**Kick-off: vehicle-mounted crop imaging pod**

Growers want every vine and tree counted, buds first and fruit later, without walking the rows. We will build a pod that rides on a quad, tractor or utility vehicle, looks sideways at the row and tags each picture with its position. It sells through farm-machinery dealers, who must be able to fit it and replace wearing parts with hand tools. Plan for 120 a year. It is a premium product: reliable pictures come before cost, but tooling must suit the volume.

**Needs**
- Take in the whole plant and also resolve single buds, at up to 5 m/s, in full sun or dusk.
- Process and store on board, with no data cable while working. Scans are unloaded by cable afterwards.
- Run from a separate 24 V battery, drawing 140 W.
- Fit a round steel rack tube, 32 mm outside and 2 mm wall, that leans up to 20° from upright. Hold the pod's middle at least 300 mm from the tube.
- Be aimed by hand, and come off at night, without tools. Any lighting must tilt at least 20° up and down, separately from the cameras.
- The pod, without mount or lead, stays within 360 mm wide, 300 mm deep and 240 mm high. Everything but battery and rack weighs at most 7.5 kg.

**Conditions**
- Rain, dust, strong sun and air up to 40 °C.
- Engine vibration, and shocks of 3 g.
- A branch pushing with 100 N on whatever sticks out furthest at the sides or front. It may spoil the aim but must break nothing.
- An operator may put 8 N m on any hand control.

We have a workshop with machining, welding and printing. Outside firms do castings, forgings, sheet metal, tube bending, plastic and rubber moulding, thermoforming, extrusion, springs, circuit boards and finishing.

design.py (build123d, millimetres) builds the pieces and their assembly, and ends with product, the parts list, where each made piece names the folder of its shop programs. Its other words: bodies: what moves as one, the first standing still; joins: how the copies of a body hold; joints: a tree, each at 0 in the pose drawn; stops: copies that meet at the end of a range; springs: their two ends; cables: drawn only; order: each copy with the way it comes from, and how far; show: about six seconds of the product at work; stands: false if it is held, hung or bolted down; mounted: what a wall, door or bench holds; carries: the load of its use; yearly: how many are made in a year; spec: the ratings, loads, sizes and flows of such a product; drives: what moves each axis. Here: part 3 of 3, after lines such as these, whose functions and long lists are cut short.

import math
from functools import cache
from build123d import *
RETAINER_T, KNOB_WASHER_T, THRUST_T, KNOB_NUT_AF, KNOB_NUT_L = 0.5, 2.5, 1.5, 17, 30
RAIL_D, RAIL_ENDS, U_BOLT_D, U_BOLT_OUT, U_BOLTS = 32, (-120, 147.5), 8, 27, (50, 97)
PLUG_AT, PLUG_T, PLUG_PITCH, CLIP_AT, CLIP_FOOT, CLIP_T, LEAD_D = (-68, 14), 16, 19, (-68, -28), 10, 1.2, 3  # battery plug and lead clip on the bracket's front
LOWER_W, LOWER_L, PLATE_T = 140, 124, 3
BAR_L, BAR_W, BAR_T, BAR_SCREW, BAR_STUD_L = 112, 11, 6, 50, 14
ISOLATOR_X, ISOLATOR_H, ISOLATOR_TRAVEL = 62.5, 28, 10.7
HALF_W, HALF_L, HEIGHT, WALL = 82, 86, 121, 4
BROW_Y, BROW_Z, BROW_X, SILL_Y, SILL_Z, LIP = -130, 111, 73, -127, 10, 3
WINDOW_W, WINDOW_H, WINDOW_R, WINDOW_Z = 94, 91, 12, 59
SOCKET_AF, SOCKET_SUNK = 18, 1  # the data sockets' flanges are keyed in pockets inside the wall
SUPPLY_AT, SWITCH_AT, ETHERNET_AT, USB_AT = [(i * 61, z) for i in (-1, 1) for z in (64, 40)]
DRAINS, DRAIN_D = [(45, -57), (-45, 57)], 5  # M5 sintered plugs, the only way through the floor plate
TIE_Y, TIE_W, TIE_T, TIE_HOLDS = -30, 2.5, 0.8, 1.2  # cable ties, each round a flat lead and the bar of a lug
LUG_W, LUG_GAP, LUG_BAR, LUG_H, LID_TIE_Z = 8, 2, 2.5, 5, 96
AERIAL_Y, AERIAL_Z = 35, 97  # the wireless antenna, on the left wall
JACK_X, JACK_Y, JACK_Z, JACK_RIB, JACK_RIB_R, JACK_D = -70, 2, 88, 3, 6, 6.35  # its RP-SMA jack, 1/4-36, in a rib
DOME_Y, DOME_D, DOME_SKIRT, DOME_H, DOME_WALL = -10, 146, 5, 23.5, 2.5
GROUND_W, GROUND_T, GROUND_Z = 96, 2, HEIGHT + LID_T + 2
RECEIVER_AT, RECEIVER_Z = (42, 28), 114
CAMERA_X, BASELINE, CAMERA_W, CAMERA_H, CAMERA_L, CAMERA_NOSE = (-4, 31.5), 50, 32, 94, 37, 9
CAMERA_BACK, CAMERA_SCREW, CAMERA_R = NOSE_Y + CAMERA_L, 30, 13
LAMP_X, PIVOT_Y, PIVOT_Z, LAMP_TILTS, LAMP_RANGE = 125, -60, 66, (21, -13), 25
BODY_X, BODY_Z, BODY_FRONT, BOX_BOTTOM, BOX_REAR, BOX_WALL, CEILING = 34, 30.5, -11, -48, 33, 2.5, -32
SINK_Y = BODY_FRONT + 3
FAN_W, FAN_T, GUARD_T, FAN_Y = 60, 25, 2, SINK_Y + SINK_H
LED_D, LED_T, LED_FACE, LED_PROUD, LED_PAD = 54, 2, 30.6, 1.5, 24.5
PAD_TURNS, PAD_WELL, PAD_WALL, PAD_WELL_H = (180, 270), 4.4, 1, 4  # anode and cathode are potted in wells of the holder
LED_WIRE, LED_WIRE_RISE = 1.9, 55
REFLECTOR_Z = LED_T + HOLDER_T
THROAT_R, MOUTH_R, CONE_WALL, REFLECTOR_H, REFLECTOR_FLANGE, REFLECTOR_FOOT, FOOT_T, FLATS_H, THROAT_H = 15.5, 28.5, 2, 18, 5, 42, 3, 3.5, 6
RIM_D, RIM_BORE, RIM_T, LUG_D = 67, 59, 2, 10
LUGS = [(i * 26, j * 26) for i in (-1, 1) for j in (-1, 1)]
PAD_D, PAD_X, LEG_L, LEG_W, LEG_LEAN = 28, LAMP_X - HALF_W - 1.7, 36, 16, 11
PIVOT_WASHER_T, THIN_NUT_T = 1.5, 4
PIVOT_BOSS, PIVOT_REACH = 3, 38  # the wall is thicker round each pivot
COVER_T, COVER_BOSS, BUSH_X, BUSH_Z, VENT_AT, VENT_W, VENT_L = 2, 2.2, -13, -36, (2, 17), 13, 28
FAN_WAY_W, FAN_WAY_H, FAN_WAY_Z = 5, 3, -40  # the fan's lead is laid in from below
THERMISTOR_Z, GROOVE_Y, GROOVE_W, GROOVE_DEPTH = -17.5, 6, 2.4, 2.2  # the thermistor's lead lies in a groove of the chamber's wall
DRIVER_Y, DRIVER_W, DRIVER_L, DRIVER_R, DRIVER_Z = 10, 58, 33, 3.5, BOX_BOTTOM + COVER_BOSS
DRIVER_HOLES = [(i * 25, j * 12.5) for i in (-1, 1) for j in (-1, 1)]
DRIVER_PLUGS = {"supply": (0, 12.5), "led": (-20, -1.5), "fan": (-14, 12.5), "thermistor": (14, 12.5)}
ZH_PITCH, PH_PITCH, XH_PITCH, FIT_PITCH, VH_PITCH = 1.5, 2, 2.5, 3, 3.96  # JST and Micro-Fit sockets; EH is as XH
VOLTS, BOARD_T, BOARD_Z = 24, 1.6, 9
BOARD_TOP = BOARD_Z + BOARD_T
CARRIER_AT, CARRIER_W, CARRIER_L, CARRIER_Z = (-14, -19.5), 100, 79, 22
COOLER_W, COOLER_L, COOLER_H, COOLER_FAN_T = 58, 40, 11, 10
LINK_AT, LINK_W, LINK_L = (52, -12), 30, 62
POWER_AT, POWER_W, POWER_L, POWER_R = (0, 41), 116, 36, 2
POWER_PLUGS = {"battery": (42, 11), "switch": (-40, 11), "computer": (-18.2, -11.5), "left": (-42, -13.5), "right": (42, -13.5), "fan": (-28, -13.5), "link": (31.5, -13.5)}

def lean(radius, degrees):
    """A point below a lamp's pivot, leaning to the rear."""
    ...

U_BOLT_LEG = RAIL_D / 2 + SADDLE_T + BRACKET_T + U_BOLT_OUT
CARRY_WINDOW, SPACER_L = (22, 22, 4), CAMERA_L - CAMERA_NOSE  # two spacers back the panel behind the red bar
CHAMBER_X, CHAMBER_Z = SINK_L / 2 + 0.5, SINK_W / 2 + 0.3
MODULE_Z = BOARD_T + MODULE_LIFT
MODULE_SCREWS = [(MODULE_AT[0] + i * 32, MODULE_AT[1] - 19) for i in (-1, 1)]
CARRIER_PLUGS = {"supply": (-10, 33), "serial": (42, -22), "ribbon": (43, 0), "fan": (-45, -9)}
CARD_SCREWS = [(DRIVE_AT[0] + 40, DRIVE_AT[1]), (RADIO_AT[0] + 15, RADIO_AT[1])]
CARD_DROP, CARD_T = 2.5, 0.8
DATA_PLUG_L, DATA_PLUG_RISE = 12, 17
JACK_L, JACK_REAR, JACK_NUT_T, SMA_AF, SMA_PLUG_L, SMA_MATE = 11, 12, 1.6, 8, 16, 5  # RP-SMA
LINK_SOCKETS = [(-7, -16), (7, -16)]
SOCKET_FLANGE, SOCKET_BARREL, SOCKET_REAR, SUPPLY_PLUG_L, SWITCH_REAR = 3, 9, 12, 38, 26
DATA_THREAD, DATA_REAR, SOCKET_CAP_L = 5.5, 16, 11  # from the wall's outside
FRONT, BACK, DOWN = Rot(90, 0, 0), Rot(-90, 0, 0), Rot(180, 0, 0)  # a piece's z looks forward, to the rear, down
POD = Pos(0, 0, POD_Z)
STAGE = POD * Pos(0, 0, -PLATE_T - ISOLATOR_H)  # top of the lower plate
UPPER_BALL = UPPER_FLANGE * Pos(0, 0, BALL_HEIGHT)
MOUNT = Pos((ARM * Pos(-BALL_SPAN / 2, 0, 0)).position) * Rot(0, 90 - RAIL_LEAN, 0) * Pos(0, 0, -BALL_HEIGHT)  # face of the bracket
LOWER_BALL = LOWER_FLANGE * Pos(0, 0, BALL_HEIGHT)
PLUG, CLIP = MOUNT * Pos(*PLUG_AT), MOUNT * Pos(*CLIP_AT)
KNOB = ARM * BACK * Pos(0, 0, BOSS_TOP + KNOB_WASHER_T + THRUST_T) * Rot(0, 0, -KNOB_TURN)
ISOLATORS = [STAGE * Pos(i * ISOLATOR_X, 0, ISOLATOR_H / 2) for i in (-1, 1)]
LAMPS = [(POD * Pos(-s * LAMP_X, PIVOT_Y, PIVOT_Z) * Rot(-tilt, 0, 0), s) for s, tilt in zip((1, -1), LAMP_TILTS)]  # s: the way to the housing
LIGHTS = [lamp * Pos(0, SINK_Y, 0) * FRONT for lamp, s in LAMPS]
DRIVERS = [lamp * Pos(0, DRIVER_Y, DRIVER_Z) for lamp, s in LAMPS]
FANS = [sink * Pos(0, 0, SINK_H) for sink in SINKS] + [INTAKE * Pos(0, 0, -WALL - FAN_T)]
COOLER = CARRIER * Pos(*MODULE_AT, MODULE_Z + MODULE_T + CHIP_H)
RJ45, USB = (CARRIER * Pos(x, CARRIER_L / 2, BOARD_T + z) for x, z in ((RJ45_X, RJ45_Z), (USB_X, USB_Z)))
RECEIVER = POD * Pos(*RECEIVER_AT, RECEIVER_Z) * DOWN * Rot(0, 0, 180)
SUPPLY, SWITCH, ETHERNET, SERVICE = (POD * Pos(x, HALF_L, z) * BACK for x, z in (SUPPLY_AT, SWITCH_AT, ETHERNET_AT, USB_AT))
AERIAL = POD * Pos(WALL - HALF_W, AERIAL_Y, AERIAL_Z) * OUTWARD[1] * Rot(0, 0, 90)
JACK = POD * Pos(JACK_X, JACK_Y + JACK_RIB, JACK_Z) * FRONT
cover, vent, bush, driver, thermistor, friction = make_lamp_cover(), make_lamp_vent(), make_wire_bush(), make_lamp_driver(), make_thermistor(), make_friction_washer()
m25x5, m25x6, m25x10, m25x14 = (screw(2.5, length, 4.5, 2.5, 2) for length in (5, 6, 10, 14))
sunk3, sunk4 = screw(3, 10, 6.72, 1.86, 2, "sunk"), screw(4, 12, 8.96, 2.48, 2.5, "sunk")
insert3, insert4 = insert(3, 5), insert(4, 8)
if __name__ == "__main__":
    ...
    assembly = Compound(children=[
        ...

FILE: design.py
        *[light * Pos(x, z, REFLECTOR_Z + REFLECTOR_H + RIM_T) * m25x6 for light in LIGHTS for x, z in LUGS],  # Rim screw
        *[place * driver for place in DRIVERS],  # Lamp driver
        *[place * Pos(x, y, BOARD_T) * DOWN * insert3 for place in DRIVERS for x, y in DRIVER_HOLES],  # Cover insert
        *[lamp * Pos(0, 0, BOX_BOTTOM) * cover for lamp, s in LAMPS],  # Lamp cover
        *[place * Pos(x, y, -COVER_BOSS - COVER_T) * DOWN * sunk3 for place in DRIVERS for x, y in DRIVER_HOLES],  # Cover screw
        *[lamp * Pos(*VENT_AT, BOX_BOTTOM - COVER_T) * DOWN * vent for lamp, s in LAMPS],  # Lamp vent
        *[lamp * Pos(BUSH_X, BODY_FRONT, BUSH_Z) * FRONT * bush for lamp, s in LAMPS],  # Wire bush
    ])


# ---------------------------------------------------------------- product
def made(name, material, finish, **more):
    return {name: {"folder": name.lower().replace(" ", "_"), "material": material, "finish": finish, **more}}


def bought(what, *names, **more):
    return {name: {"bought": what, **more} for name in names}


def thread(d, pitch, start, end, male=False):
    return {"male": male, "d": d, "pitch": pitch, "from": list(start), "to": list(end)}


def copies(name, first, last=None):
    return [f"{name}-{k}" for k in range(first, (last or first) + 1)]


def at(place, x=0.0, y=0.0, z=0.0):
    return [round(v, 3) for v in (place * Pos(x, y, z)).position]


def way(place, x=0.0, y=0.0, z=0.0):
    return [round(v, 5) for v in (place * Pos(x, y, z)).position - place.position]


CREAM, BLACK, BLUE, STAINLESS = "#e9e5da paint", "#24282b plastic", "#1595d2 plastic", "stainless steel"
CAMERA_THREADS = [thread(4, 0.7, (0, j * CAMERA_SCREW, 0), (0, j * CAMERA_SCREW, 8)) for j in (-1, 1)]
COMPUTER, FAN = "Jetson Orin NX computer on its carrier, 12 V 25 W, with sprung cooler and brushless fan motor", "fan 60 x 25, 24 V 2 W, potted brushless motor, IP55"
LED, PATCH = "COB LED lamp 36 V 40 W, face 30 on a base of 54", "GNSS patch antenna with amplifier, 3.3 V"
ISOLATOR = "wire rope isolator 112 x 35 x 28, ten loops of stainless rope 2, 50 N/mm"
SOCKET_THREAD = thread(16, 1.5, (0, 0, 0), (0, 0, -SOCKET_REAR), True)
DATA_THREADS = [thread(16, 1.5, (0, 0, DATA_THREAD), (0, 0, SOCKET_SUNK - WALL), True), thread(12, 1, (0, 0, DATA_THREAD + SOCKET_BARREL - 1), (0, 0, DATA_THREAD), True)]
SMA_PITCH = round(25.4 / 36, 3)
WIDE, LONG = (f"stereo camera ZED X Mini, {focal} mm lenses, 12 V 1.5 W" for focal in (2.2, 4))
pieces = {
    **made("Bracket", "structural steel S355", "zinc steel"),
    **made("Ball core", "aluminium 6061-T6", "#1e2225 anodised aluminium"),
    **made("Ball", "rubber EPDM", "#33393d rubber"),
    **made("Arm shell", "aluminium A356", "#343c42 paint"),  # heat treated to T6
    **made("Arm spring", "stainless steel 304", STAINLESS),
    **made("Knob", "PA12", BLACK),
    **made("Lower plate", "aluminium 5052-H32", "#1e2225 anodised aluminium"),
    **made("Floor plate", "aluminium 5052-H32", "#5c1518 anodised aluminium"),
    **made("Floor gasket", "foam", "black foam"),
    **made("Lid gasket", "foam", "black foam"),
    **made("Panel gasket", "foam", "black foam"),
    **made("Dome gasket", "foam", "black foam"),
    **made("Housing", "ASA", CREAM),
    **made("Lid", "PA12", CREAM),
    **made("Dome", "PA12", "#c3c9f2 paint"),
    **made("Ground plate", "galvanised steel DX51D", "zinc steel"),
    **made("Camera bracket", "aluminium 5052-H32", "aluminium"),
    **made("Sensor panel", "aluminium 5052-H32", "#16181a anodised aluminium"),
    **made("Red bar", "aluminium 6061-T6", "#c8142c anodised aluminium"),
    **made("Left lamp body", "PA12", BLACK),
    **made("Right lamp body", "PA12", BLACK),
    **made("Lamp cover", "PA12", BLACK),
    **made("Leg cover", "PA12", BLACK),
    **made("Lamp vent", "PA12", BLUE),
    **made("Wire bush", "PA12", BLUE),
    **made("Pivot stud", "stainless steel 303", STAINLESS),
    **made("Friction washer", "rubber EPDM", "black rubber"),
    **made("Heat sink", "aluminium 6063-T6", "#16181a anodised aluminium"),
    **made("Reflector", "aluminium 6061-T6", "polished aluminium"),
    **made("Rim", "aluminium 5052-H32", "polished aluminium"),
    **made("Glass gasket", "foam", "light grey foam"),
    **made("Fan guard", "aluminium 5052-H32", "#1e2225 anodised aluminium"),
    **made("Filter cap", "PA12", BLACK),
    **made("Air filter", "foam", "dark grey foam"),
    **made("Lamp driver", "FR4", "green plastic"),
    **made("Power board", "FR4", "green plastic"),
    **made("Outlet cap", "PA12", BLACK),
    **made("Outlet filter", "foam", "dark grey foam"),
    **made("LED holder", "PA12", "white plastic"),
    **made("LED seal", "silicone", "white rubber"),
    **bought("steel tube 32 x 2 of the vehicle's rack", "Vehicle rail", finish="#1c2226 paint", material="steel", prop=True),
    **bought("U-bolt M8 for tube 32", "U-bolt", finish="blackened steel", material="steel", threads=[thread(8, 1.25, (0, j * (RAIL_D + U_BOLT_D) / 2, U_BOLT_LEG), (0, j * (RAIL_D + U_BOLT_D) / 2, RAIL_D / 2), True) for j in (-1, 1)]),
    **bought("toothed saddle for a U-bolt M8 on tube 32", "Saddle", finish="zinc steel", material="steel"),
    **bought(ISOLATOR, "Rope", finish="#77736a steel", material="stainless spring steel 301", flexible=True, grams=8),
    **bought(ISOLATOR, "Lower bar", finish="#b9ab8a anodised aluminium", material="aluminium", threads=[thread(4, 0.7, (0, j * BAR_SCREW, -BAR_T / 2), (0, j * BAR_SCREW, BAR_T / 2)) for j in (-1, 1)]),
    **bought(ISOLATOR, "Upper bar", finish="#b9ab8a anodised aluminium", material="aluminium"),
    **bought("battery connector SB50, 2 poles, 50 A", "Battery plug", finish="red plastic", material="PC", grams=40),
    **bought("nylon P-clip for a lead of 6", "Lead clip", finish=BLACK, material="PA6"),
    **bought("DIN 6334 M10 coupling nut", "Knob nut", finish=STAINLESS, material="stainless steel 304", threads=[thread(10, 1.5, (0, 0, 0), (0, 0, KNOB_NUT_L))]),  # greased with marine PTFE grease
    **bought("PTFE-faced bronze thrust washer 10 x 20 x 1.5", "Thrust washer", finish="bronze", material="bronze"),
    **bought("push-on retaining washer for a shaft of 10", "Bolt retainer", finish=STAINLESS, material="stainless spring steel 301"),
    **bought("slit rubber bung 12 for three wires", "Stud grommet", finish="black rubber", material="rubber EPDM"),
    **bought("rubber blanking plug for a hole of 7", "Blanking plug", finish="black rubber", material="rubber EPDM"),
    **bought("ISO 7093 M10 wide washer", "Knob washer", finish=STAINLESS, material="stainless steel 304"),
    **bought("thin panel nut M16 x 1.5, 19 across flats", "Socket nut", finish="nickel", material="brass", threads=[thread(16, 1.5, (0, 0, 0), (0, 0, THIN_NUT_T))]),
    **bought("thin panel nut M16 x 1, 19 across flats", "Switch nut", "Pivot nut", "Pivot locknut", finish="nickel", material="brass", threads=[thread(16, 1, (0, 0, 0), (0, 0, THIN_NUT_T))]),
    **bought("DIN 988 support washer 16 x 22 x 1.5", "Pivot washer", finish=STAINLESS, material="stainless steel 304"),
    **bought("hexagon spacer M2.5 x 28, tapped at both ends", "Panel spacer", finish="nickel", material="brass", threads=[thread(2.5, 0.45, (0, 0, 0), (0, 0, SPACER_L))]),
    **bought("M12 power socket, T-coded, 63 V 12 A, IP67, for a hole M16", "Supply socket", finish="nickel", material="brass", grams=22, threads=[SOCKET_THREAD, thread(12, 1, (0, 0, SOCKET_FLANGE + SOCKET_BARREL), (0, 0, SOCKET_FLANGE), True)]),
    **bought("M12 power plug, T-coded, 63 V 12 A, IP67, moulded on its lead", "Supply plug", finish=BLACK, material="TPU", grams=18, threads=[thread(12, 1, (0, 0, 0), (0, 0, SOCKET_BARREL - 1))]),
    **bought("M12 Ethernet socket, X-coded, IP67, rear-mounted in a hole M16, on its lead", "Ethernet socket", finish="nickel", material="brass", grams=26, threads=DATA_THREADS),
    **bought("USB-C socket, IP67, rear-mounted in a hole M16, on its lead", "USB socket", finish="nickel", material="brass", grams=22, threads=DATA_THREADS),
    **bought("sealing cap M12 x 1, IP67", "Socket cap", finish=BLACK, material="PA6", threads=[thread(12, 1, (0, 0, 0), (0, 0, SOCKET_BARREL))]),
    **bought("sintered stainless breather plug M5", "Drain plug", finish=STAINLESS, material="stainless steel 316", threads=[thread(DRAIN_D, 0.8, (0, 0, 0), (0, 0, -PLATE_T), True)]),
    **bought("RP-SMA bulkhead jack, on the antenna's lead", "Antenna jack", finish="brass", material="brass", threads=[thread(JACK_D, SMA_PITCH, (0, 0, JACK_L), (0, 0, 0), True)]),
    **bought("thin nut 1/4-36, 8 across flats", "Jack nut", finish="brass", material="brass", threads=[thread(JACK_D, SMA_PITCH, (0, 0, 0), (0, 0, JACK_NUT_T))]),
    **bought("RP-SMA plug, on an MHF4 pigtail", "Antenna plug", finish="brass", material="brass", threads=[thread(JACK_D, SMA_PITCH, (0, 0, 0), (0, 0, SMA_MATE))]),
    **bought("nylon cable tie 2.5", "Cable tie", finish=BLACK, material="PA6", flexible=True),
    **bought("thixotropic epoxy potting resin, 130 C", "Pad potting", finish="light grey plastic", material="epoxy", grams=0.1),
    **bought("RJ45 plug, angled upward", "Ethernet plug", finish=BLACK, material="PC", grams=6),
    **bought("USB-C plug, angled upward", "USB plug", finish=BLACK, material="PC", grams=4),
    **bought("latching push switch 16, IP67, gold contacts, 24 V 1 A", "Main switch", finish=STAINLESS, material="stainless steel 304", grams=16, threads=[thread(16, 1, (0, 0, 0), (0, 0, 10 - SWITCH_REAR), True)]),
    **bought("toughened glass disc 63 x 2", "Front glass", finish="clear", material="glass", grams=15.6),
    **bought(WIDE, "Wide stereo camera", finish="#15191c plastic", material="aluminium", grams=146, threads=CAMERA_THREADS),
    **bought(LONG, "Long stereo camera", finish="#15191c plastic", material="aluminium", grams=144, threads=CAMERA_THREADS),
    **bought(WIDE, "Wide lens", finish="#4c5358 plastic", material="glass", grams=2),
    **bought(LONG, "Long lens", finish="#4c5358 plastic", material="glass", grams=3),
    **bought("FAKRA plug Z, right angle", "Coax plug", finish="#1f8a8a plastic", material="PA6", grams=5),
    **bought(COMPUTER, "Computer carrier", finish="#1d5a34 plastic", material="FR4", grams=85, threads=[thread(2.5, 0.45, (x, y, MODULE_Z), (x, y, BOARD_T)) for x, y in MODULE_SCREWS] + [thread(2, 0.4, (x, y, -CARD_DROP), (x, y, BOARD_T)) for x, y in CARD_SCREWS]),
    **bought(COMPUTER, "Computer module", finish="#202224 plastic", material="FR4", grams=28),
    **bought(COMPUTER, "Computer cooler", finish="#16181a anodised aluminium", material="aluminium", grams=42),
    **bought(COMPUTER, "Cooler fan", finish=BLACK, material="PBT-GF30", grams=10),
    **bought(COMPUTER, "Cooler rotor", finish=BLACK, material="PBT-GF30", grams=5),
    **bought("M.2 2280 solid-state drive card, 2 TB, 3.3 V 4 W", "Solid-state drive", finish="#202224 plastic", material="FR4", grams=9),
    **bought("M.2 2230 wireless card, 3.3 V 2 W", "Wireless card", finish="#1d5a34 plastic", material="FR4", grams=3),
    **bought("self-adhesive wireless antenna 45 x 12", "Wireless antenna", finish="#202224 plastic", material="FR4", grams=2),
    **bought("GMSL2 camera link board, two ports, 12 V 2 W", "Camera link board", finish="#1d5a34 plastic", material="FR4", grams=30),
    **bought("RTK positioning receiver board, 5 V 0.6 W", "Positioning receiver", finish="#1d3f7a plastic", material="FR4", grams=14),
    **bought(PATCH, "Antenna board", finish="#1d7a54 plastic", material="FR4", grams=14),
    **bought(PATCH, "Antenna patch", finish="#e6d2b4 plastic", material="ceramic", grams=42),
    **bought("PTC thermistor, 470 ohms cold, 4k7 at 65 C, 47k at 80 C", "Thermistor", finish=BLACK, material="epoxy", grams=0.1),
    **bought(FAN, "Fan frame", finish="#2c3136 plastic", material="PBT-GF30", grams=42),
    **bought(FAN, "Fan rotor", finish=BLACK, material="PBT-GF30", grams=23),
    **bought(LED, "LED base", finish="#d8d8d0 paint", material="aluminium", grams=12),
    **bought(LED, "LED", finish="#f0d21e plastic", material="silicone", grams=2),
    **bought("ISO4017 M10x90", "Clamp bolt", finish="#4a5055 steel"),
    **bought("ISO4762 M2x4", "Card screw", finish=STAINLESS),
    **bought("ISO4762 M2.5x5", "Module screw", finish=STAINLESS),
    **bought("ISO4762 M2.5x6", "Rim screw", finish=STAINLESS),
    **bought("ISO4762 M2.5x10", "Red bar screw", "Spacer screw", finish="blackened steel"),
    **bought("ISO4762 M2.5x14", "LED screw", finish=STAINLESS),
    **bought("ISO4762 M3x6", "Board screw", "Receiver screw", finish=STAINLESS),
    **bought("ISO4762 M3x10", "Cap screw", finish=STAINLESS),
    **bought("ISO4762 M3x14", "Dome screw", finish=STAINLESS),
    **bought("ISO4762 M3x20", "Plug screw", finish=STAINLESS),
    **bought("ISO4762 M3x60", "Fan screw", finish=STAINLESS),
    **bought("ISO4762 M4x10", "Camera screw", "Camera bracket screw", finish=STAINLESS),
    **bought("ISO4762 M4x10", "Floor screw", finish="blackened steel"),
    **bought("ISO7380 M3x8", "Antenna screw", "Clip screw", finish=STAINLESS),
    **bought("ISO7380 M5x14", "Flange screw", finish="blackened steel"),
    **bought("ISO4762 M5x18", "Bracket screw", finish=STAINLESS),
    **bought("ISO10642 M3x10", "Cover screw", finish="blackened steel"),
    **bought("ISO10642 M4x12", "Lid screw", "Bar screw", finish=STAINLESS),
    **bought("ISO4026 M4x14", "Bar stud", finish="blackened steel"),
    **bought("TAPPING 4.2x13", "Bay fan screw", finish=STAINLESS),
    **bought("ISO2338 4x12", "Dowel", finish=STAINLESS),
    **bought("ISO10511 M3", "Fan nut", finish=STAINLESS),
    **bought("ISO4032 M4", "Bar nut", finish="blackened steel"),
    **bought("DIN1587 M5", "Dome nut", finish=STAINLESS),
    **bought("ISO7040 M8", "U-bolt nut", finish=STAINLESS),  # 8 N m each
    **bought("ISO7089 M5", "Bracket washer", finish=STAINLESS),
    **bought("DIN137 M5", "Flange washer", finish=STAINLESS),
    **bought("ISO7089 M8", "U-bolt washer", finish=STAINLESS),
    **bought("INSERT M3x5", "Antenna insert", "Dome insert", "Receiver insert", "Cover insert", "Cap insert"),
    **bought("INSERT M4x8", "Floor insert", "Bracket insert", "Lid insert"),
    **bought("STANDOFF M3x12", "Standoff"),
    **bought("STANDOFF M3x25", "Carrier standoff"),
    **bought("CLINCH M4", "Floor nut"),
}
UP, BELOW, AHEAD, BEHIND = [0, 0, 1], [0, 0, -1], [0, -1, 0], [0, 1, 0]


def put(names, start=None, travel=30):
    return {"put": names, **({"from": start, "travel": travel} if start else {})}


def group(name, *steps):
    return {"group": name, "steps": list(steps)}


def members(*steps):
    """All copies that these steps put."""
    return [name for step in steps for name in (members(*step["steps"]) if "steps" in step else step["put"]) if name[0] != "@"]


def ball_group(k):
    return group(f"ball {k}", put(copies("Ball core", k)), {"put": copies("Ball", k), "in_place": "poured"})  # the rubber is moulded on the core


def lamp_group(k):
    lamp, s = LAMPS[k - 1]
    front, rear, under = way(lamp, y=-1), way(lamp, y=1), way(lamp, z=-1)
    one, four = lambda name: copies(name, k), lambda name: copies(name, 4 * k - 3, 4 * k)
    nuts = four("Fan nut")
    return group(
        f"lamp {k}",
        put([("Left", "Right")[k - 1] + " lamp body-1"]),
        put(four("Cover insert"), under),
        put(one("Wire bush"), front),
        {"put": one("Pivot stud"), "path": [way(lamp, x=-s * 36), way(lamp, y=60)]},
        put(one("Stud grommet"), way(lamp, x=s)),
        # The supply lead and the thermistor's are laid into the open leg. The thermistor hangs out of its groove's rear end while the sink slides in, and is then bonded to it.
        put(one("Thermistor"), rear, 50),
        {"put": one("Leg cover"), "path": [way(lamp, x=-s * 3), way(lamp, y=60)]},
        {**put(one("Heat sink"), rear, 60), "aside": {f"Thermistor-{k}": way(lamp, x=s * 38, y=30)}},
        put(one("LED base") + one("LED"), front),  # its wires come out through the bush, their plug staying inside, and are soldered on; sealant fills the bush round them
        put(one("LED holder"), front),
        put(one("LED seal"), front),
        put(one("Reflector"), front),
        put(four("LED screw"), rear, 60),
        {"put": copies("Pad potting", 2 * k - 1, 2 * k), "in_place": "poured"},
        put(one("Fan frame") + one("Fan rotor"), rear, 40),
        put(one("Fan guard"), rear),
        put(four("Fan screw"), rear, 70),
        {"put": nuts[:2], "path": [way(lamp, y=-6), way(lamp, x=-30)]},
        {"put": nuts[2:], "path": [way(lamp, y=-6), way(lamp, x=30)]},
        put(copies("Glass gasket", 2 * k - 1), front),
        put(one("Front glass"), front),
        put(copies("Glass gasket", 2 * k), front),
        put(one("Rim"), front),
        put(four("Rim screw"), front),
        put(one("Lamp driver"), under, 45),  # plugged up outside the box; the four leads' loops fold in above it
        put(one("Lamp cover"), under),
        put(one("Lamp vent"), under),
        put(four("Cover screw"), under),
        put(one("Friction washer"), way(lamp, x=s)),
    )


lamp_groups = [lamp_group(1), lamp_group(2)]
lamp_steps = [[put([f"@lamp {k}"], [-s, 0, 0], 40), *[put(copies(name, k), [s, 0, 0], 22) for name in ("Pivot washer", "Pivot nut", "Pivot locknut")]] for k, s in ((1, 1), (2, -1))]
outlet_steps = [[group(f"outlet {k}", put(copies("Outlet cap", k)), put(copies("Outlet filter", k), [-i, 0, 0])), put([f"@outlet {k}"], [i, 0, 0], 10), put(copies("Cap screw", 2 * k + 1, 2 * k + 2), [i, 0, 0], 12)]
                for k, i in ((1, -1), (2, 1))]
isolators = [[f"Lower bar-{k}", f"Upper bar-{k}", *copies("Rope", 2 * k - 1, 2 * k)] for k in (1, 2)]
floor_steps = [
    put(["Floor plate-1"]), put(copies("Standoff", 1, 8) + copies("Carrier standoff", 1, 4), BELOW), put(copies("Floor nut", 1, 4), UP), put(copies("Drain plug", 1, 2), BELOW),
    *[put(unit, BELOW) for unit in isolators], {"put": copies("Bar screw", 1, 4), "path": [[0, 0, -13], [30, 0, 0]]},
]
stage_steps = [
    put(copies("Bar stud", 1, 4), BELOW),
    group("stage", put(["Lower plate-1"]), ball_group(2), put(["@ball 2"], BELOW),
          put(copies("Flange screw", 1, 4), UP), put(copies("Flange washer", 5, 8), BELOW, 10), put(copies("Dome nut", 5, 8), BELOW, 10)),
    put(["@stage"], BELOW), put(copies("Bar nut", 1, 4), BELOW),
]
pod_steps = [
    group("computer", put(["Computer carrier-1", "Computer module-1", "Computer cooler-1", "Cooler fan-1", "Cooler rotor-1"]), put(copies("Module screw", 1, 2), UP),
          {"put": ["Solid-state drive-1", "Wireless card-1"], "path": [[0, 0, -0.02], [4.5, 0, 0], [0, 0, -20]]},
          put(copies("Card screw", 1, 2), BELOW)),  # the pigtail is snapped on the wireless card here, and led up past the carrier's edge
    put(["@computer", "Camera link board-1", "Power board-1"], UP), put(copies("Board screw", 1, 12), UP),
    group("housing", put(["Housing-1"]), put(copies("Floor insert", 1, 4), BELOW), put(copies("Bracket insert", 1, 4) + copies("Cap insert", 1, 2) + copies("Dowel", 1, 2), BEHIND, 15), put(["Floor gasket-1"], BELOW),
          put(copies("Cap insert", 3, 4), [-1, 0, 0], 15), put(copies("Cap insert", 5, 6), [1, 0, 0], 15),
          put(["Supply socket-1", "Main switch-1"], BEHIND), {"put": ["Socket nut-1", "Switch nut-1"], "path": [[0, -40, 0], [0, 0, 100]]},
          {"put": ["Ethernet socket-1", "USB socket-1"], "path": [[0, -45, 0], [0, 0, 100]]}, put(copies("Socket nut", 2, 3), BEHIND), put(copies("Socket cap", 1, 2), BEHIND),
          put(["Wireless antenna-1"], [1, 0, 0], 10), {"put": ["Antenna jack-1"], "path": [[0, 15, 0], [0, 0, 50]]}, {"put": ["Jack nut-1"], "path": [[0, -12, 0], [0, 0, 50]]},
          lamp_groups[0], *lamp_steps[0], lamp_groups[1], *lamp_steps[1], {"put": copies("Cable tie", 1, 2), "in_place": "tied"},
          group("cameras", put(["Camera bracket-1"]), put(["Wide stereo camera-1", *copies("Wide lens", 1, 2)], AHEAD), put(["Long stereo camera-1", *copies("Long lens", 1, 2)], AHEAD),
                put(copies("Camera screw", 1, 4), BEHIND), put(copies("Coax plug", 1, 2), BEHIND), put(copies("Panel spacer", 1, 2), AHEAD), put(copies("Spacer screw", 1, 2), BEHIND),
                put(["Sensor panel-1"], AHEAD), put(["Red bar-1"], AHEAD), put(copies("Red bar screw", 1, 2), AHEAD), put(["Panel gasket-1"], AHEAD)),
          {"put": ["@cameras"], "path": [[0, 80, 0], [0, 0, 130]]},
          put(copies("Camera bracket screw", 1, 4), BEHIND, 20), put(copies("Blanking plug", 1, 4), BEHIND, 10),
          {"put": ["Fan frame-3", "Fan rotor-3"], "path": [[0, -25, 0], [0, 0, 110]]}, put(copies("Bay fan screw", 1, 4), BEHIND, 20),
          group("filter", put(["Filter cap-1"]), put(["Air filter-1"], AHEAD)), put(["@filter"], BEHIND), put(copies("Cap screw", 1, 2), BEHIND),
          *outlet_steps[0], *outlet_steps[1]),
    put(["@housing"], UP, 80), put(copies("Floor screw", 1, 4), BELOW, 12),
    # No lead joins housing and floor until now: all are plugged through the lid's opening, and unplugged there before the housing is lifted.
    put(copies("Coax plug", 3, 4), UP, 110), {"put": ["Ethernet plug-1", "USB plug-1"], "path": [[0, 15, 0], [0, 0, 110]]},
    {"put": ["Antenna plug-1"], "path": [[0, -8, 0], [0, 0, 50]]}, {"put": ["Cable tie-3"], "in_place": "tied"},
    group("lid", put(["Lid-1"]), put(copies("Lid insert", 1, 3), [-1, 0, 0]), put(copies("Lid insert", 4, 6), [1, 0, 0]),
          put(copies("Antenna insert", 1, 4), UP), put(copies("Receiver insert", 1, 4), BELOW),
          put(["Ground plate-1"], UP), put(["Antenna board-1", "Antenna patch-1"], UP), put(copies("Antenna screw", 1, 4), UP), put(["Dome gasket-1"], UP),
          group("dome", put(["Dome-1"]), put(copies("Dome insert", 1, 4), BELOW)), put(["@dome"], UP), put(copies("Dome screw", 1, 4), BELOW),
          put(["Positioning receiver-1"], BELOW), put(copies("Receiver screw", 1, 4), BELOW), put(["Lid gasket-1"], BELOW)),
    put(["@lid"], UP, 100),  # the receiver's lead is plugged in with the lid held up on its loop
    put(copies("Lid screw", 1, 3), [-1, 0, 0], 15), put(copies("Lid screw", 4, 6), [1, 0, 0], 15),
]
face, behind_face = way(MOUNT, z=1), way(MOUNT, z=-1)
order = [
    put(["Vehicle rail-1"]), put(copies("U-bolt", 1, 2), behind_face, 80), put(copies("Saddle", 1, 2), face, 60),
    group("bracket", put(["Bracket-1"]), ball_group(1), put(["@ball 1"], face), put(copies("Bracket washer", 1, 4), behind_face), put(copies("Bracket screw", 1, 4), behind_face),
          put(copies("Flange washer", 1, 4), face, 10), put(copies("Dome nut", 1, 4), face, 10), put(["Battery plug-1"], face), put(copies("Plug screw", 1, 2), face),
          put(["Lead clip-1"], face), put(["Clip screw-1"], face)),
    put(["@bracket"], face, 45), put(copies("U-bolt washer", 1, 4), face), put(copies("U-bolt nut", 1, 4), face),
    put(["Arm shell-2"], BEHIND, 40),
    group("pod", *floor_steps, *stage_steps, *pod_steps), put(["@pod"], AHEAD, 150),
    group("near shell", put(["Arm shell-1"]), put(["Clamp bolt-1"], AHEAD, 100), put(["Bolt retainer-1"], BEHIND, 80), put(["Arm spring-1"], BEHIND, 80)),
    put(["@near shell"], AHEAD, 100), put(["Knob washer-1"], BEHIND, 40), put(["Thrust washer-1"], BEHIND, 40),
    group("knob", put(["Knob-1"]), put(["Knob nut-1"], AHEAD, 40)), put(["@knob"], BEHIND, 40),
    put(["Supply plug-1"], BEHIND, 20),
]

rotors = {"left fan": ["Fan rotor-1"], "right fan": ["Fan rotor-2"], "bay fan": ["Fan rotor-3"], "computer fan": ["Cooler rotor-1"]}
lamp_bodies = {side: [name for name in members(steps, *after) if "rotor" not in name and "Friction" not in name] for side, steps, after in zip(("left lamp", "right lamp"), lamp_groups, lamp_steps)}
stage = [*members(*stage_steps), *copies("Lower bar", 1, 2), *copies("Rope", 1, 4)]
others = sum((*rotors.values(), *lamp_bodies.values()), stage)
bodies = {
    "mount": ["Bracket-1"],
    "arm": [*copies("Arm shell", 1, 2), "Arm spring-1", "Clamp bolt-1", "Bolt retainer-1", "Knob washer-1", "Thrust washer-1"],
    "knob": ["Knob-1", "Knob nut-1"],
    "stage": stage,
    "pod": [name for name in members(*floor_steps, *pod_steps) if name not in others] + ["Supply plug-1"],
    **lamp_bodies, **rotors,
}
# Screws without a nylon insert or locknut are set with threadlocker, the LEDs lie on thermal paste and all boards are lacquered
joins = [
    *[[f"Ball-{k}", f"Ball core-{k}", "overmould"] for k in (1, 2)],
    ["Knob nut-1", "Knob-1", "glue"], ["Bolt retainer-1", "Clamp bolt-1", "press"],
    # Standoffs and floor nuts are self-clinching, and the inserts are melted in
    *[[name, "Floor plate-1", "press"] for name in copies("Standoff", 1, 8) + copies("Carrier standoff", 1, 4) + copies("Floor nut", 1, 4)],
    *[[name, "Housing-1", "press"] for name in copies("Floor insert", 1, 4) + copies("Bracket insert", 1, 4) + copies("Cap insert", 1, 6) + copies("Blanking plug", 1, 4)],
    *[[name, "Housing-1", "glue"] for name in copies("Dowel", 1, 2)],
    *[[name, "Lid-1", "press"] for name in copies("Lid insert", 1, 6) + copies("Antenna insert", 1, 4) + copies("Receiver insert", 1, 4)],
    *[[name, "Dome-1", "press"] for name in copies("Dome insert", 1, 4)],
    *[[name, body, "press"] for body, first in (("Left lamp body-1", 1), ("Right lamp body-1", 5)) for name in copies("Cover insert", first, first + 3)],
    *[[f"{name}-{k}", body, "glue"] for name in ("Wire bush", "Leg cover") for k, body in ((1, "Left lamp body-1"), (2, "Right lamp body-1"))],
    *[[f"{a}-{k}", f"{b}-{k}", "glue"] for a, b in (("Lamp vent", "Lamp cover"), ("Thermistor", "Heat sink")) for k in (1, 2)],
    *[[f"Stud grommet-{k}", f"Pivot stud-{k}", "press"] for k in (1, 2)],
    ["Wireless antenna-1", "Housing-1", "glue"], ["Air filter-1", "Filter cap-1", "press"],
    *[[f"Outlet filter-{k}", f"Outlet cap-{k}", "press"] for k in (1, 2)],
    *[[name, "Housing-1", "tie"] for name in copies("Cable tie", 1, 3)],
    *[[name, f"LED base-{k}", "glue"] for k in (1, 2) for name in copies("Pad potting", 2 * k - 1, 2 * k)],
    ["Floor gasket-1", "Housing-1", "glue"], ["Lid gasket-1", "Lid-1", "glue"],  # self-adhesive soft sponge, 15 kPa as squeezed: 30 N shuts the lid
    *[[name, "Computer carrier-1", "press"] for name in ("Ethernet plug-1", "USB plug-1")],  # they latch
    *[[f"Coax plug-{k}", socket, "press"] for k, socket in enumerate(("Wide stereo camera-1", "Long stereo camera-1", "Camera link board-1", "Camera link board-1"), 1)],  # they latch
]
EASED = {"knob": 360}
joints = [
    {"name": "knob", "type": "screw", "on": "arm", "moves": "knob", "at": at(KNOB), "axis": BEHIND, "pitch": 1.5, "range": [0, 19 * 360], "comes_out": True},
    {"name": "lower ball", "type": "ball", "on": "mount", "moves": "arm", "at": at(LOWER_BALL), "axis": face, "range": {"tilt": [-3, 3], "lean": [-80, 90], "turn": [-180, 180]}, "after": EASED, "holds_by": ["Arm shell-1", "Ball-1"]},
    {"name": "upper ball", "type": "ball", "on": "arm", "moves": "stage", "at": at(UPPER_BALL), "axis": UP, "range": {"tilt": [-25, 160], "lean": [-3, 3], "turn": [-180, 180]}, "after": EASED, "holds_by": ["Arm shell-1", "Ball-2"]},
    # Only the ropes guide the pod: they also let it rise, pitch and shear 11.7 each way
    {"name": "isolators", "type": "turn-slide", "on": "stage", "moves": "pod", "at": at(STAGE, z=ISOLATOR_H / 2), "axis": UP, "about": BEHIND, "range": {"slide": [-ISOLATOR_TRAVEL, 0], "turn": [-5, 5]}},
    *[{"name": side, "type": "hinge", "on": "pod", "moves": side, "at": at(lamp, s * PAD_X), "axis": [-1, 0, 0], "range": [-LAMP_RANGE - tilt, LAMP_RANGE - tilt], "holds_by": [f"Friction washer-{k}", f"{side.capitalize()} body-1"]}
      for k, (side, (lamp, s), tilt) in enumerate(zip(lamp_bodies, LAMPS, LAMP_TILTS), 1)],
    *[{"name": fan, "type": "hinge", "on": on, "moves": fan, "at": at(place, z=FAN_T / 2), "axis": way(place, z=1)} for fan, on, place in zip(rotors, (*lamp_bodies, "pod"), FANS)],
    {"name": "computer fan", "type": "hinge", "on": "pod", "moves": "computer fan", "at": at(COOLER, z=COOLER_H + COOLER_FAN_T / 2), "axis": UP},
]


def stations(before, point, after, bend):
    """Points and headings of a lead at one of its points; with a bend, the three of an arc of that radius round the corner."""
    back, on = ((other - point).normalized() if other != point else Vector() for other in (before, after))
    if not (bend and back.length and on.length):
        return [(point, (on - back).normalized())]
    half = math.radians(back.get_angle(on)) / 2
    reach, inward = bend / math.tan(half), (back + on).normalized() * bend * (1 / math.sin(half) - 1)
    return [(point + back * reach, -back), (point + inward, (on - back).normalized()), (point + on * reach, on)]


def lead(d, finishes, *runs, first=0, last=0):
    """Wires side by side. A run is a body, a place, the way across the wires there (LEVEL: they lie flat in that place), points in that place and, if these are corners, their radius.
    first, last: the pitch of the pins to which the wires part at that end."""
    corners = [(body, place, side, Vector(at(place, *point)), sum(bend)) for body, place, side, points, *bend in runs for point in points]
    spots = []
    for k, (body, place, side, corner, bend) in enumerate(corners):
        for point, along in stations(corners[max(k - 1, 0)][3], corner, corners[min(k + 1, len(corners) - 1)][3], bend):
            over = Vector(way(place, *side)) if side else along.cross(Vector(way(place, z=1)))
            spots.append((body, point, along, (over - along * over.dot(along)).normalized(), spots[-1][4] + (point - spots[-1][1]).length if spots else 0))
    wires = [{"d": d, "finish": finish, "through": []} for finish in finishes]
    for body, point, along, over, run in spots:
        apart = max([1.03 * d, *[pitch * min(1, 1.8 - length / 10) for length, pitch in ((run, first), (spots[-1][4] - run, last))]])
        for n, wire in enumerate(wires):
            wire["through"].append([body, [round(v, 2) for v in point + over * apart * (n - (len(wires) - 1) / 2)], [round(v, 3) for v in along]])
    return wires


def socket(name, *heights):
    """Points above a socket of the power board."""
    return [(POWER_AT[0] + POWER_PLUGS[name][0], POWER_AT[1] + POWER_PLUGS[name][1], BOARD_TOP + h) for h in heights]


def carrier_socket(name, *heights):
    """Points above a socket of the computer's carrier."""
    return [(CARRIER_AT[0] + CARRIER_PLUGS[name][0], CARRIER_AT[1] + CARRIER_PLUGS[name][1], CARRIER_Z + BOARD_T + h) for h in heights]


def rear(spot, *depths):
    """Points on the axis of a socket in the rear wall, by their depth from its outside."""
    return [(spot[0], HALF_L - depth, spot[1]) for depth in depths]


def driver_socket(name, z=DRIVER_Z + BOARD_T):
    """A socket of a lamp's driver, or the point above it at z."""
    return DRIVER_PLUGS[name][0], DRIVER_Y + DRIVER_PLUGS[name][1], z


def led_pad(turn, length):
    """A point on an LED's wire, that far from its pad."""
    out, rise = LED_PAD + length * math.cos(math.radians(LED_WIRE_RISE)), length * math.sin(math.radians(LED_WIRE_RISE))
    return out * math.cos(math.radians(turn)), SINK_Y - LED_T - rise, out * math.sin(math.radians(turn))


def lamp_leads(side):
    """Each has a service loop in the driver box: the supply's lies under the ceiling, the thermistor's below it, the LED's lowest, and the fan's along the rear wall."""
    lamp, s = LAMPS[side == "right"]
    body, (led_x, led_y, led_z), fan_x = f"{side} lamp", driver_socket("led", DRIVER_Z + BOARD_T + 3.4), DRIVER_PLUGS["fan"][0]
    top, middle, low, groove, turn = CEILING - 1, CEILING - 3.3, CEILING - 5.5, CHAMBER_X + GROOVE_DEPTH - 0.6, {1: -12, -1: 27}[s]
    anode, cathode = led_y - XH_PITCH / 2, led_y + XH_PITCH / 2
    return [
        *lead(1.2, [RED, DARK, "yellow rubber"],
              ("pod", POD, X, socket(side, 0, 27), 6), ("pod", POD, (1, 0, s), [(-s * 62, 24, 54)], 6), ("pod", POD, (0, 0, s), [(-s * TIE_X, 18, PIVOT_Z)], 7),
              ("pod", POD, (0, 0, s), [(-s * x, PIVOT_Y + y, PIVOT_Z) for x, y in ((TIE_X, 22), (56, 13), (56, 0))], 4),
              (body, lamp, (0, 0, s), [(s * x, 0, 0) for x in (63, 58, 52)]), (body, lamp, (0, s, s), [(s * 47.5, 0, 0.4)]),
              (body, lamp, (0, s, 0), [(s * x, *yz) for x, yz in ((43, (0, 1)), (38, (0, 0.5)), (34.4, (0.4, -2)), (33, lean(7, LEG_LEAN)), (33, lean(12, LEG_LEAN)), (34, lean(20, LEG_LEAN)))]),
              (body, lamp, (0, s, 0), [(s * 34.2, *lean(36.3, LEG_LEAN))], 3.7), (body, lamp, (0, s, 0), [(s * 24, 6, -35), (s * 16, 3.6, top)], 5),
              (body, lamp, LEVEL, [(-s * 22, 3.6, top), (-s * 22, 13.5, top)], 4.85), (body, lamp, LEVEL, [(0, 13.5, top)], 5.2), (body, lamp, X, [driver_socket("supply", top), driver_socket("supply")], 3.7), first=XH_PITCH, last=XH_PITCH),
        *lead(LED_WIRE, [RED], (body, lamp, LEVEL, [(led_x, anode, led_z), (-8, anode, led_z), (4, 11.6, low), (20, 11.6, low), (20, 0.1, low), (BUSH_X - 4, 0.1, BUSH_Z), (BUSH_X - 4, -18.4, BUSH_Z)], 5.7),
              (body, lamp, Y, [(-33, -18.4, -16), led_pad(PAD_TURNS[0], 10), led_pad(PAD_TURNS[0], 0)], 5.7)),
        *lead(LED_WIRE, [DARK], (body, lamp, LEVEL, [(led_x, cathode, led_z), (-8, cathode, led_z), (3.5, 13.6, low)], 5.7), (body, lamp, LEVEL, [(22, 13.6, low), (22, -1.9, low)], 7.7),
              (body, lamp, LEVEL, [(BUSH_X + 4, -1.9, BUSH_Z), (BUSH_X + 4, -19, BUSH_Z)], 5.7), (body, lamp, X, [led_pad(PAD_TURNS[1], 11), led_pad(PAD_TURNS[1], 0)], 5.7)),
        *lead(1.1, [RED, DARK], (body, lamp, X, [driver_socket("fan"), driver_socket("fan", top)], 4.5), (body, lamp, LEVEL, [(fan_x + 5, 28.3, top)], 4),
              (body, lamp, (0, -1, 0), [(18, 28.3, top), (18, 28.3, FAN_WAY_Z)], 3.4), (body, lamp, (0, -1, 0), [(fan_x + 8, 28.3, FAN_WAY_Z)]),
              (body, lamp, (-1, -1, 0), [(fan_x, 28.3, FAN_WAY_Z)], 4), (body, lamp, (-1, 0, 0), [(fan_x, 40, FAN_WAY_Z), (fan_x, 40, -FAN_W / 2)], 3.5), first=PH_PITCH, last=PH_PITCH),
        *lead(0.7, ["white rubber", DARK], (body, lamp, (0, 0, -s), [(s * x, y, THERMISTOR_Z) for x, y in ((4, 0), (8, 0), (24, 14.5), (groove, 14.5))], 2.2),
              (body, lamp, (0, s, -s), [(s * groove, 7, THERMISTOR_Z)], 2.5), (body, lamp, (0, s, 0), [(s * 34, 9, -27), (s * 34, 10.4, middle)], 2.5),
              (body, lamp, LEVEL, [(turn, 10.4, middle), (turn, 16, middle), (DRIVER_PLUGS["thermistor"][0], 16, middle)], 2.6), (body, lamp, X, [driver_socket("thermistor", middle), driver_socket("thermistor")], 2.2), last=ZH_PITCH),
    ]

def camera_lead(k, top):
    """A coax from a camera, over an arch and down to the link board."""
    y, z, x = CAMERA_BACK + 16, BOARD_TOP + 16, LINK_AT[0] + LINK_SOCKETS[k][0]
    return lead(2.8, [DARK], ("pod", POD, (1, -1, 0), [(CAMERA_X[k], y, WINDOW_Z + 13), (CAMERA_X[k], y, top), (x, -2, top), (x, -2, z), (x, LINK_AT[1] + LINK_SOCKETS[k][1] + 13, z)], 10))


LEVEL, TIE_X = None, HALF_W - WALL - PIVOT_BOSS - LUG_GAP - LUG_BAR - TIE_HOLDS / 2
RED, DARK, X, Y, Z, WORLD = "#d81e3c rubber", "black rubber", (1, 0, 0), (0, 1, 0), (0, 0, 1), Location()
# Rails: an outside battery with its own fuse and protection gives 24 V 5.7 A (6.8 A at 20 V) through the twin lead (1.5 mm2), the M12 plug and socket, fuse F1 10 A and
# two transistors, which guard the polarity and switch on softly; the main switch carries only their gate's 0.6 mA, and cuts all rails. Scans are stopped from the tablet.
# Lamps: 24 V 1.9 A each (2.2 A at 20 V) through fuses and plugs of 3 A, and the strobe line, by the hollow pivots to the drivers, which start at 20.8 V, give 36 V 1.1 A to the LEDs
# and 24 V to the fans, and read the thermistors. Bay fan: 24 V through a fuse of 0.5 A.
# 12 V 5 A from U1 on the power board, of which 3.35 A are drawn. Computer with its fan, drive, wireless card and receiver: 2.9 A; its Ethernet and USB go to the rear wall.
# Camera link board: 0.45 A through a fuse of 1 A, the strobe line, and a ribbon to the carrier; cameras: 12 V and data on one coax each.
# Receiver: 5 V and serial from the carrier; antenna amplifier: 3.3 V on its coax.
# Wireless antenna: a coax to its jack, and from there a pigtail to the card.
# Each lead ends in a keyed plug that fits no socket of another voltage; the small plugs aren't drawn
# The twin lead lies loose round the arm, and is laid anew after a large swing
cables = [
    *lead(LEAD_D, [RED, DARK],
          ("pod", SUPPLY, X, [(0, 0, SOCKET_FLANGE + 1 + SUPPLY_PLUG_L + z) for z in (0, 3)]),
          ("pod", POD, (1, 1, -1), [(-65, 140, 63.5)]), ("pod", POD, (1, 1, -2), [(-77, 146, 61)]),
          ("pod", POD, (1, 0, -1), [(-95, 145, 54), (-120, 140, 35), (-156, 129, 6), (-201, 112, -18)]),
          ("arm", WORLD, X, [(-223, 100, 297), (-226, 93, 281)]), ("arm", WORLD, (1, 0, 1), [(-217, 90, 273), (-200, 88, 270), (-174, 86, 252), (-144, 85, 228), (-102, 80, 198), (-77, 62, 181)]),
          ("arm", WORLD, (1, 0, -1), [(-77, 50, 166), (-91, 42, 155)]), ("arm", WORLD, (0, 0, -1), [(-119, 40, 154), (-150, 42, 161), (-203, 46, 165), (-250, 48, 164), (-276, 52, 168)]),
          ("arm", WORLD, (-1, 0, 1), [(-288, 46, 182), (-279, 36, 194), (-262, 30, 204), (-230, 26, 218), (-187, 24, 228)]), ("arm", WORLD, Z, [(-163, 24, 233)]),
          ("arm", WORLD, (1, 1, 1), [(-150, 16, 240)]), ("arm", WORLD, X, [(-150, -2, 242), (-156, -27, 230), (-152, -40, 212)]), ("arm", WORLD, (1, 0, 1), [(-120, -41, 178), (-92, -41, 146)]),
          ("arm", WORLD, (1, 0, -1), [(-85, -42, 124), (-97, -44, 105), (-130, -46, 85), (-170, -46, 76)]),
          ("mount", WORLD, (-1, 0, -2), [(-198, -46, 77), (-232, -46, 89), (-274, -44, 122), (-321, -44, 166)]),
          ("mount", CLIP, (0, 0, -1), [(x, y, CLIP_T + LEAD_D) for x, y in ((30, -22), (16, -22), (4.2, -18.5), (0, -9), (0, -4), (0, 4))]), ("mount", PLUG, X, [(0, y, PLUG_T / 2) for y in (-25, -24)])),
    *lead(LEAD_D, [RED, DARK], ("pod", POD, X, socket("battery", 0, 18)), ("pod", POD, (1, 1, 0), [(37, 47, 42)]), ("pod", POD, Y, [(20, 45, 52), (-10, 45, 57), (-38, 45, 62)]),
          ("pod", POD, (1, 1, 0), [(-55, 51, 64)]), ("pod", POD, X, rear(SUPPLY_AT, SOCKET_REAR + 8, SOCKET_REAR)), first=VH_PITCH),
    *lead(1.1, ["white rubber", DARK], ("pod", POD, Z, [*rear(SWITCH_AT, SWITCH_REAR, SWITCH_REAR + 4), (-57, 49, 40)]), ("pod", POD, (1, 0, 1), [(-48, 47, 38)]), ("pod", POD, X, [(-41, 50.5, 30), *socket("switch", 10, 0)]), last=PH_PITCH),
    *lead(1.8, [RED, DARK], ("pod", POD, X, [*socket("computer", 0, 18, 27), (-19.5, 27, 44), (-21, 21.5, 46.5), (-23, 16, 44), *carrier_socket("supply", 14, 8)]), first=FIT_PITCH),
    *lead(1.1, [RED, DARK], ("pod", POD, X, [(-27, HALF_L - WALL - FAN_T, 36), (-27, 52, 36), (-27.5, 42, 37), (-28, 32, 34), *socket("fan", 15, 0)]), last=XH_PITCH),
    *lead(1.1, [RED, DARK], ("pod", COOLER, Y, [(-COOLER_L / 2, 0, 16), (-28, 0, 16)]), ("pod", POD, Y, [(-55, -28.5, 44), *carrier_socket("fan", 11, 5)])),
    *lead(1.1, [RED, DARK, "yellow rubber"], ("pod", POD, X, [(52, 13, 16.6), (52, 13, 24)]), ("pod", POD, (1, 1, 0), [(47, 15, 31), (36, 23, 31)]), ("pod", POD, X, socket("link", 12, 0)), last=PH_PITCH),
    *lead(4.5, ["grey rubber"], ("pod", RJ45, Y, [(0, DATA_PLUG_L / 2, DATA_PLUG_RISE + z) for z in (0, 6)]), ("pod", POD, Z, [(2, 27, 66), (16, 29, 71), (40, 33, 70), (56, 43, 66), *rear(ETHERNET_AT, DATA_REAR + 10, DATA_REAR)])),
    *lead(4, [DARK], ("pod", USB, Y, [(0, DATA_PLUG_L / 2, DATA_PLUG_RISE + z) for z in (0, 4)]), ("pod", POD, Z, [(18, 27, 56), (31, 30, 59), (48, 37, 52), (59, 48, 42), *rear(USB_AT, DATA_REAR + 8, DATA_REAR)])),
    *camera_lead(0, 100), *camera_lead(1, 104),
    *lead(0.3, ["orange plastic"], ("pod", POD, Y, [(41, -12, 14.6), (41, -12, 22), (39, -14, 29), (34, -17, 32), (30, -19, 30.5), *carrier_socket("ribbon", 4)])),
    # The receiver's lead is tied to the wall; the loop from there to the lid lets this rise 120, and is too short to reach a fan
    *lead(1.1, [RED, DARK, "yellow rubber", "white rubber"], ("pod", RECEIVER, (-1, 0, 0), [(0, -18, BOARD_T + 5), (0, -18, 33)], 6),
          ("pod", POD, X, [(42, 19, 81)]), ("pod", POD, (1, 0, 1), [(42, 27, 81)]), ("pod", POD, Z, [(42, 35, 81)]), ("pod", POD, Z, [(42, 46, 82), (TIE_X, 46, 84), (TIE_X, TIE_Y + 14, LID_TIE_Z), (TIE_X, TIE_Y - 16, LID_TIE_Z)], 8),
          ("pod", POD, (-1, 0, 1), [(40, -44, 72)], 8), ("pod", POD, (-1, 0, 0), carrier_socket("serial", 36, 8), 8)),
    *lead(1.8, ["#b87a4a rubber"], ("pod", POD, Y, [(0, DOME_Y, GROUND_Z + GROUND_T - 9), (0, DOME_Y, 104), (24, 28, 91), (60, 28, 91), (60, 28, RECEIVER_Z - BOARD_T - 6)], 8)),
    *lead(1.1, ["grey rubber"], ("pod", POD, (1, 2, 3), [(-28, 3, 17.3), (-28, 3, 8), (-66, 3, 8), (-66, 3, 34), (-61, -29, 64), (JACK_X, -29, JACK_Z)], 6), ("pod", JACK, X, [(0, 0, JACK_L - SMA_MATE + SMA_PLUG_L)])),
    *lead(1.1, ["grey rubber"], ("pod", JACK, X, [(0, 0, -JACK_REAR)]), ("pod", POD, (1, 2, 3), [(JACK_X, 50, JACK_Z), (JACK_X, 50, AERIAL_Z), (JACK_X, AERIAL_Y, AERIAL_Z)], 4), ("pod", AERIAL, X, [(0, 0, 1)])),
    *lamp_leads("left"), *lamp_leads("right"),
]
product = {
    "name": "Crop imaging pod",
    "yearly": 120,
    "pieces": pieces,
    "bodies": bodies,
    "joins": joins,
    "joints": joints,
    "stops": [{"joint": joint["name"], "at": end, "between": [joint["holds_by"][1], "Housing-1"]} for joint in joints if joint["name"] in lamp_bodies for end in joint["range"]],
    "drives": [*[{"joint": fan, "by": [f"Fan frame-{k}", f"Fan rotor-{k}"], "rated": 0.002, "peak": 0.004, "speed": 27000} for k, fan in enumerate(list(rotors)[:3], 1)],
               {"joint": "computer fan", "by": ["Cooler fan-1", "Cooler rotor-1"], "rated": 0.0004, "peak": 0.0008, "speed": 36000}],
    "springs": [{"copy": f"Rope-{k + 1}", "from": ["stage", at(ISOLATORS[k // 2], 0, (-1) ** k * 21.5, -11)], "to": ["pod", at(ISOLATORS[k // 2], 0, (-1) ** k * 21.5, 11)]} for k in range(4)],
    "order": order,
    "cables": cables,
    "show": [
        {"move": {"knob": 360}, "seconds": 0.5},
        {"move": {"lower ball.lean": 30, "upper ball.tilt": 30}, "seconds": 1.1},
        {"move": {"upper ball.turn": -40, "left lamp": -30, "right lamp": 28}, "seconds": 1},
        {"move": {"knob": 0}, "seconds": 0.4},
        {"light": True, "seconds": 0.2},
        *[{"move": {"isolators.slide": drop, "isolators.turn": roll, **{fan: 720 * k for fan in rotors}}, "seconds": 0.45, "steady": True} for k, (drop, roll) in enumerate(((-8, 1.5), (-1, -1.5), (-6, -1), (-2, 1), (0, 0)), 1)],
    ],
    "carries": [{"on": ["Floor plate-1"], "newtons": 85}],  # the sprung pod at 3 g
    "spec": {
        "grams": 6700,
        "volts": VOLTS,
        "watts": 140,
        "loads": [  # a hard turn of the knob, and a branch against a lamp or the brow
            {"joint": "knob", "newton_metres": 8},
            {"on": "Left lamp body-1", "newtons": 100, "way": BEHIND, "at": at(LAMPS[0][0], -BODY_X + 4, BODY_FRONT)},
            {"on": "Right lamp body-1", "newtons": 100, "way": BEHIND, "at": at(LAMPS[1][0], BODY_X - 4, BODY_FRONT)},
            {"on": "Housing-1", "newtons": 100, "way": BELOW, "at": at(POD, 0, BROW_Y + 3, BROW_Z)},
        ],
    },
    "stands": False,
    "mounted": ["Vehicle rail-1"],
}
